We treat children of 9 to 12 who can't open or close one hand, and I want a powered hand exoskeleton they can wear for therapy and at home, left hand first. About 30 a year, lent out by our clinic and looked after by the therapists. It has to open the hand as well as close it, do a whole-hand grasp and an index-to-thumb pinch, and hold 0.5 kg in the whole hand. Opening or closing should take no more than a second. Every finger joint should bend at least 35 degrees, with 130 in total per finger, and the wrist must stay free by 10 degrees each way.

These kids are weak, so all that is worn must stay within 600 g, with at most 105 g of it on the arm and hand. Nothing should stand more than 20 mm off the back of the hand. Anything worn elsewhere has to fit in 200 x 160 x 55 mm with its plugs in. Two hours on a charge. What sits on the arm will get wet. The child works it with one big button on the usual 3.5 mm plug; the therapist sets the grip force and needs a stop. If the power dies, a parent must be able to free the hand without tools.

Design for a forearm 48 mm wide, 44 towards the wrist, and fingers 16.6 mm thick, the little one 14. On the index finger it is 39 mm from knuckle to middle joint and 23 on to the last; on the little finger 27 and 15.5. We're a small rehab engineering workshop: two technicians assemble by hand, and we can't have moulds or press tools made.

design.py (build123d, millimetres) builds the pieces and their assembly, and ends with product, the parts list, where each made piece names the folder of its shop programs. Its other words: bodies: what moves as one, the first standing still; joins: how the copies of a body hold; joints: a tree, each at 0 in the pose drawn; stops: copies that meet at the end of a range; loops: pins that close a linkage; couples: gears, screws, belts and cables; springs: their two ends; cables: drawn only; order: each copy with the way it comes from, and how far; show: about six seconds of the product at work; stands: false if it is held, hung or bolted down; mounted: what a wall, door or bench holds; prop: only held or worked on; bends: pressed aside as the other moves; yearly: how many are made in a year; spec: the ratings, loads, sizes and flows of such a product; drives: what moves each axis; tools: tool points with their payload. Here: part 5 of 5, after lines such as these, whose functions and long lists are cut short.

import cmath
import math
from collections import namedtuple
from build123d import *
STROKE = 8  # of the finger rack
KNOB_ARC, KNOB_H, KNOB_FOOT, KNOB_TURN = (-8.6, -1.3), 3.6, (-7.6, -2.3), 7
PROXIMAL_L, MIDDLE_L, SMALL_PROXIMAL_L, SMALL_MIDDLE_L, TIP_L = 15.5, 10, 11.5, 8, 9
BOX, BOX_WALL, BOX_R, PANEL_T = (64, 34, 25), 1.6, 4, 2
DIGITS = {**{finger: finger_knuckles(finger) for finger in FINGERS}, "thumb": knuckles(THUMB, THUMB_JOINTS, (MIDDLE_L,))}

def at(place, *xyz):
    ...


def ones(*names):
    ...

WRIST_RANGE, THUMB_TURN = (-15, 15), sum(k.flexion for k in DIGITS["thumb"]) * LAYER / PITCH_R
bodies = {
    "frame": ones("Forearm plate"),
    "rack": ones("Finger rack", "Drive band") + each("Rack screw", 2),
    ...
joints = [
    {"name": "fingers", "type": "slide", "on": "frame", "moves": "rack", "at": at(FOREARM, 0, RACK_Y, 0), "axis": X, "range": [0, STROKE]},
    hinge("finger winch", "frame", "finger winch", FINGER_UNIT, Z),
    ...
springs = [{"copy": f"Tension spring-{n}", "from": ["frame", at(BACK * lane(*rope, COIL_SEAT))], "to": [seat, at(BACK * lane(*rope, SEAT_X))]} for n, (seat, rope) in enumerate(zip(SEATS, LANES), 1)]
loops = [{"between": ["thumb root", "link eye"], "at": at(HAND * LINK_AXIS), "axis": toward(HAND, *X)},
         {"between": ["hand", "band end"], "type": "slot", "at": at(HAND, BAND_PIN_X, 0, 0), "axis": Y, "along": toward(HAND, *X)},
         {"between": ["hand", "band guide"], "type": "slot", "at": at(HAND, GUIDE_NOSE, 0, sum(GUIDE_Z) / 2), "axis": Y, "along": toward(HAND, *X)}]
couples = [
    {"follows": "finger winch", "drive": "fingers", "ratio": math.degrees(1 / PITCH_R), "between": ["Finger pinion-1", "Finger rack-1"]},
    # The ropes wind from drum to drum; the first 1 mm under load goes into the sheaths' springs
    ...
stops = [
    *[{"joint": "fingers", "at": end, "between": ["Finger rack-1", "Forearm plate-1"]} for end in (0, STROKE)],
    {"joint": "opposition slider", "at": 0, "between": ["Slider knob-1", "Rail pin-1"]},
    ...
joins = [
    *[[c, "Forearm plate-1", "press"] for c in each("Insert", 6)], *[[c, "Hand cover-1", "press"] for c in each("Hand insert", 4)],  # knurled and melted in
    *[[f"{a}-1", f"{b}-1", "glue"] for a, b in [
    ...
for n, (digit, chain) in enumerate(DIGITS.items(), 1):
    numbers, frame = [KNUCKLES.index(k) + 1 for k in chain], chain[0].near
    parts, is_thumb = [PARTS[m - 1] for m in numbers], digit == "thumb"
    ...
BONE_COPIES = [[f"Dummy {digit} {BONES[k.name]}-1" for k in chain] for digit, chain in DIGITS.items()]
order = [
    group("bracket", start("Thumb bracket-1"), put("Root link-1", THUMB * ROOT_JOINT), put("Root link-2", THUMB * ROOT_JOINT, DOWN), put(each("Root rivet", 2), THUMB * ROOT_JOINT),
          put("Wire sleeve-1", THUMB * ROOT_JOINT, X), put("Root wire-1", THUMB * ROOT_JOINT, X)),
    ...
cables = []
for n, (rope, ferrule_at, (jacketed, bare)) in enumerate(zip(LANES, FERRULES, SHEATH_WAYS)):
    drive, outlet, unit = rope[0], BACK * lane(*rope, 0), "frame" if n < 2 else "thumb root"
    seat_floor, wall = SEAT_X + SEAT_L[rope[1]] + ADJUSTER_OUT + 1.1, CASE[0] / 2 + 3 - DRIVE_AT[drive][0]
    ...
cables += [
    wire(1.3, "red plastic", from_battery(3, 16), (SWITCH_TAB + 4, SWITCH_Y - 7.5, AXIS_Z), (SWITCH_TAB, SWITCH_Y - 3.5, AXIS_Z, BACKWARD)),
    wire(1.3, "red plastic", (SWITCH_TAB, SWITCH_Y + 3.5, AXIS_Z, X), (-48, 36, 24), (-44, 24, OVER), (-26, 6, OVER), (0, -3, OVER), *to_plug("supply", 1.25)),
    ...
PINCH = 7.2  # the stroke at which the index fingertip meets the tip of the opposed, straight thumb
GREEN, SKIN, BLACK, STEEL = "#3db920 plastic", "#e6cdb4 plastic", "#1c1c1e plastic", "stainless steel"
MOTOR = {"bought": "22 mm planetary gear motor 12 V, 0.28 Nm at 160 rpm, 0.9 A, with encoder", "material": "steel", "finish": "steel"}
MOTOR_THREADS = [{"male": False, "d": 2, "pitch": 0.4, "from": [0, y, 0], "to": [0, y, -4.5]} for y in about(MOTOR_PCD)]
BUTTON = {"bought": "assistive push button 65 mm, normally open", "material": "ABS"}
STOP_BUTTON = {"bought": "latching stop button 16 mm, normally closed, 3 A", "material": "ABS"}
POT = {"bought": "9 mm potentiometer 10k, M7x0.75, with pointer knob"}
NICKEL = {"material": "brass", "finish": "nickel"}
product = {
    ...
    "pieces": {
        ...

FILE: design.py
        "Gear motor": {**MOTOR, "grams": 80, "threads": MOTOR_THREADS},
        "Motor shaft": {**MOTOR, "grams": 2},
        "Battery": {"bought": "lithium polymer pack 3S 11.1 V 1000 mAh, with protection, balancer and thermistor", "material": "ABS", "finish": "#2a4f9a plastic", "grams": 88},
        "Power switch": {"bought": "SWITCH rocker"},
        "Charge socket": {"bought": "DC panel jack 5.5 x 2.1 with a break contact, M8x1, 3 A", **NICKEL, "grams": 2.5, "threads": [{"male": True, "d": 8, "pitch": 1, "from": [0, 0, 0], "to": [0, 0, -8]}]},
        "Vent": {"bought": "self-adhesive vent patch 8 mm, acrylic copolymer membrane", "material": "acrylic", "finish": "white plastic", "grams": 0.02},
        "Charge socket nut": {"bought": "ISO4035 M8x1"},
        "Trigger socket": {"bought": "3.5 mm mono panel jack M6x0.5", **NICKEL, "grams": 2, "threads": [{"male": True, "d": 6, "pitch": 0.5, "from": [0, 0, 0], "to": [0, 0, -8]}]},
        "Trigger socket nut": {"bought": "panel nut M6x0.5", **NICKEL, "grams": 0.4, "threads": [{"male": False, "d": 6, "pitch": 0.5, "from": [0, 0, 0], "to": [0, 0, 2]}]},
        "Trigger plug": {"bought": "3.5 mm mono plug, moulded on the button's lead", "material": "PVC", "finish": BLACK, "grams": 2},
        "Control socket": {"bought": "keyed 6-pin panel socket M8x1, 2 A", **NICKEL, "grams": 3, "threads": [{"male": True, "d": 8, "pitch": 1, "from": [0, 0, 0], "to": [0, 0, -8]}]},
        "Control socket nut": {"bought": "ISO4035 M8x1"},
        "Control plug": {"bought": "keyed 6-pin plug, moulded on its lead", "material": "PVC", "finish": BLACK, "grams": 3},
        "Stop switch": {**STOP_BUTTON, "finish": BLACK, "grams": 6, "threads": [{"male": True, "d": 16, "pitch": 1, "from": [0, 0, 0], "to": [0, 0, -9]}]},
        "Stop head": {**STOP_BUTTON, "finish": "red plastic", "grams": 3},
        "Stop nut": {"bought": "panel nut M16x1", "material": "PA6", "finish": BLACK, "grams": 0.4, "threads": [{"male": False, "d": 16, "pitch": 1, "from": [0, 0, 0], "to": [0, 0, 3]}]},
        "Force pot": {**POT, "material": "zinc", "finish": "steel", "grams": 4, "threads": [{"male": True, "d": 7, "pitch": 0.75, "from": [0, 0, -PANEL_T], "to": [0, 0, 3]}]},
        "Pot nut": {"bought": "panel nut M7x0.75", **NICKEL, "grams": 0.7, "threads": [{"male": False, "d": 7, "pitch": 0.75, "from": [0, 0, 0], "to": [0, 0, 2]}]},
        "Force knob": {**POT, "material": "ABS", "finish": BLACK, "grams": 1.2},
        "Lamp": {"bought": "LED 3", "finish": "green plastic"},
        "Button base": {**BUTTON, "finish": BLACK, "grams": 25},
        "Button top": {**BUTTON, "finish": "#2a6fd0 plastic", "grams": 8},
        **{c[:-2]: {"bought": "jointed foam dummy of a child's arm", "material": "foam", "finish": SKIN, "prop": True} for c in ones("Dummy arm", "Dummy palm", "Dummy thenar") + sum(BONE_COPIES, [])},
    },
    "bodies": bodies,
    "joins": joins,
    "joints": joints,
    "stops": stops,
    "springs": springs,
    "loops": loops,
    "couples": couples,
    # What gives way: the band in its channel as the wrist bends, the link strip in the rail's nose, the thumb's top blade in its carrier, and the palm strap under the thumb
    "bends": [*[["Drive band-1", c] for c in ones("Band cover", "Coupler", "Hand cover", "Hand base")], ["Link strip-1", "Hand cover-1"], ["Thumb top blade MCP-1", "Thumb carrier-1"],
              *[["Palm strap-1", c] for c in ones("Carrier sole", "Thumb carrier", "Thumb rack", "Thumb bracket")]],
    # 0.28 Nm on the input winch's 3.6 mm is 78 N in the rope, while the other one goes slack. 53% leaves sheaths bent by 180 degrees, and 85% of that the rack: 160 N.
    # With the arm stretched, at 120 degrees, the same current gives the peak.
    # In a grasp the thumb is slowed to close with the fingers.
    "drives": [
        {"joint": "fingers", "by": ["Gear motor-1", "Motor shaft-1"], "rated": 150, "peak": 200, "speed": 13},
        {"joint": "thumb", "by": ["Gear motor-2", "Motor shaft-2"], "rated": 0.13, "peak": 0.18, "speed": 130},
    ],
    "tools": [{"on": "Tip block-2", "at": at(DIGITS["middle"][-1].far, TIP_L / 2, 0, 0), "payload_kg": 0.5}],
    "cables": cables,
    "order": order,
    "show": [
        {"move": {"opposition slider": KNOB_TURN}, "seconds": 1},
        {"move": {"fingers": PINCH}, "seconds": 1},
        {"move": {"fingers": 0}, "seconds": 0.8},
        {"move": {"fingers": STROKE - 1.2, "thumb": 0.6 * THUMB_TURN}, "seconds": 1},
        {"move": {"wrist": -10}, "seconds": 0.6},
        {"move": {"wrist": 0}, "seconds": 0.6},
        {"move": {"fingers": 0, "thumb": 0}, "seconds": 1},
        {"move": {"opposition slider": 0}, "seconds": 1},
    ],
    "stands": False,
    "mounted": ["Dummy arm-1"],
    "spec": {
        "grams": 600,
        "volts": 11.1,
        "run_hours": 2,
        "loads": [{"joint": "fingers", "newtons": 150}, {"joint": "thumb", "newton_metres": 0.13}],
    },
}
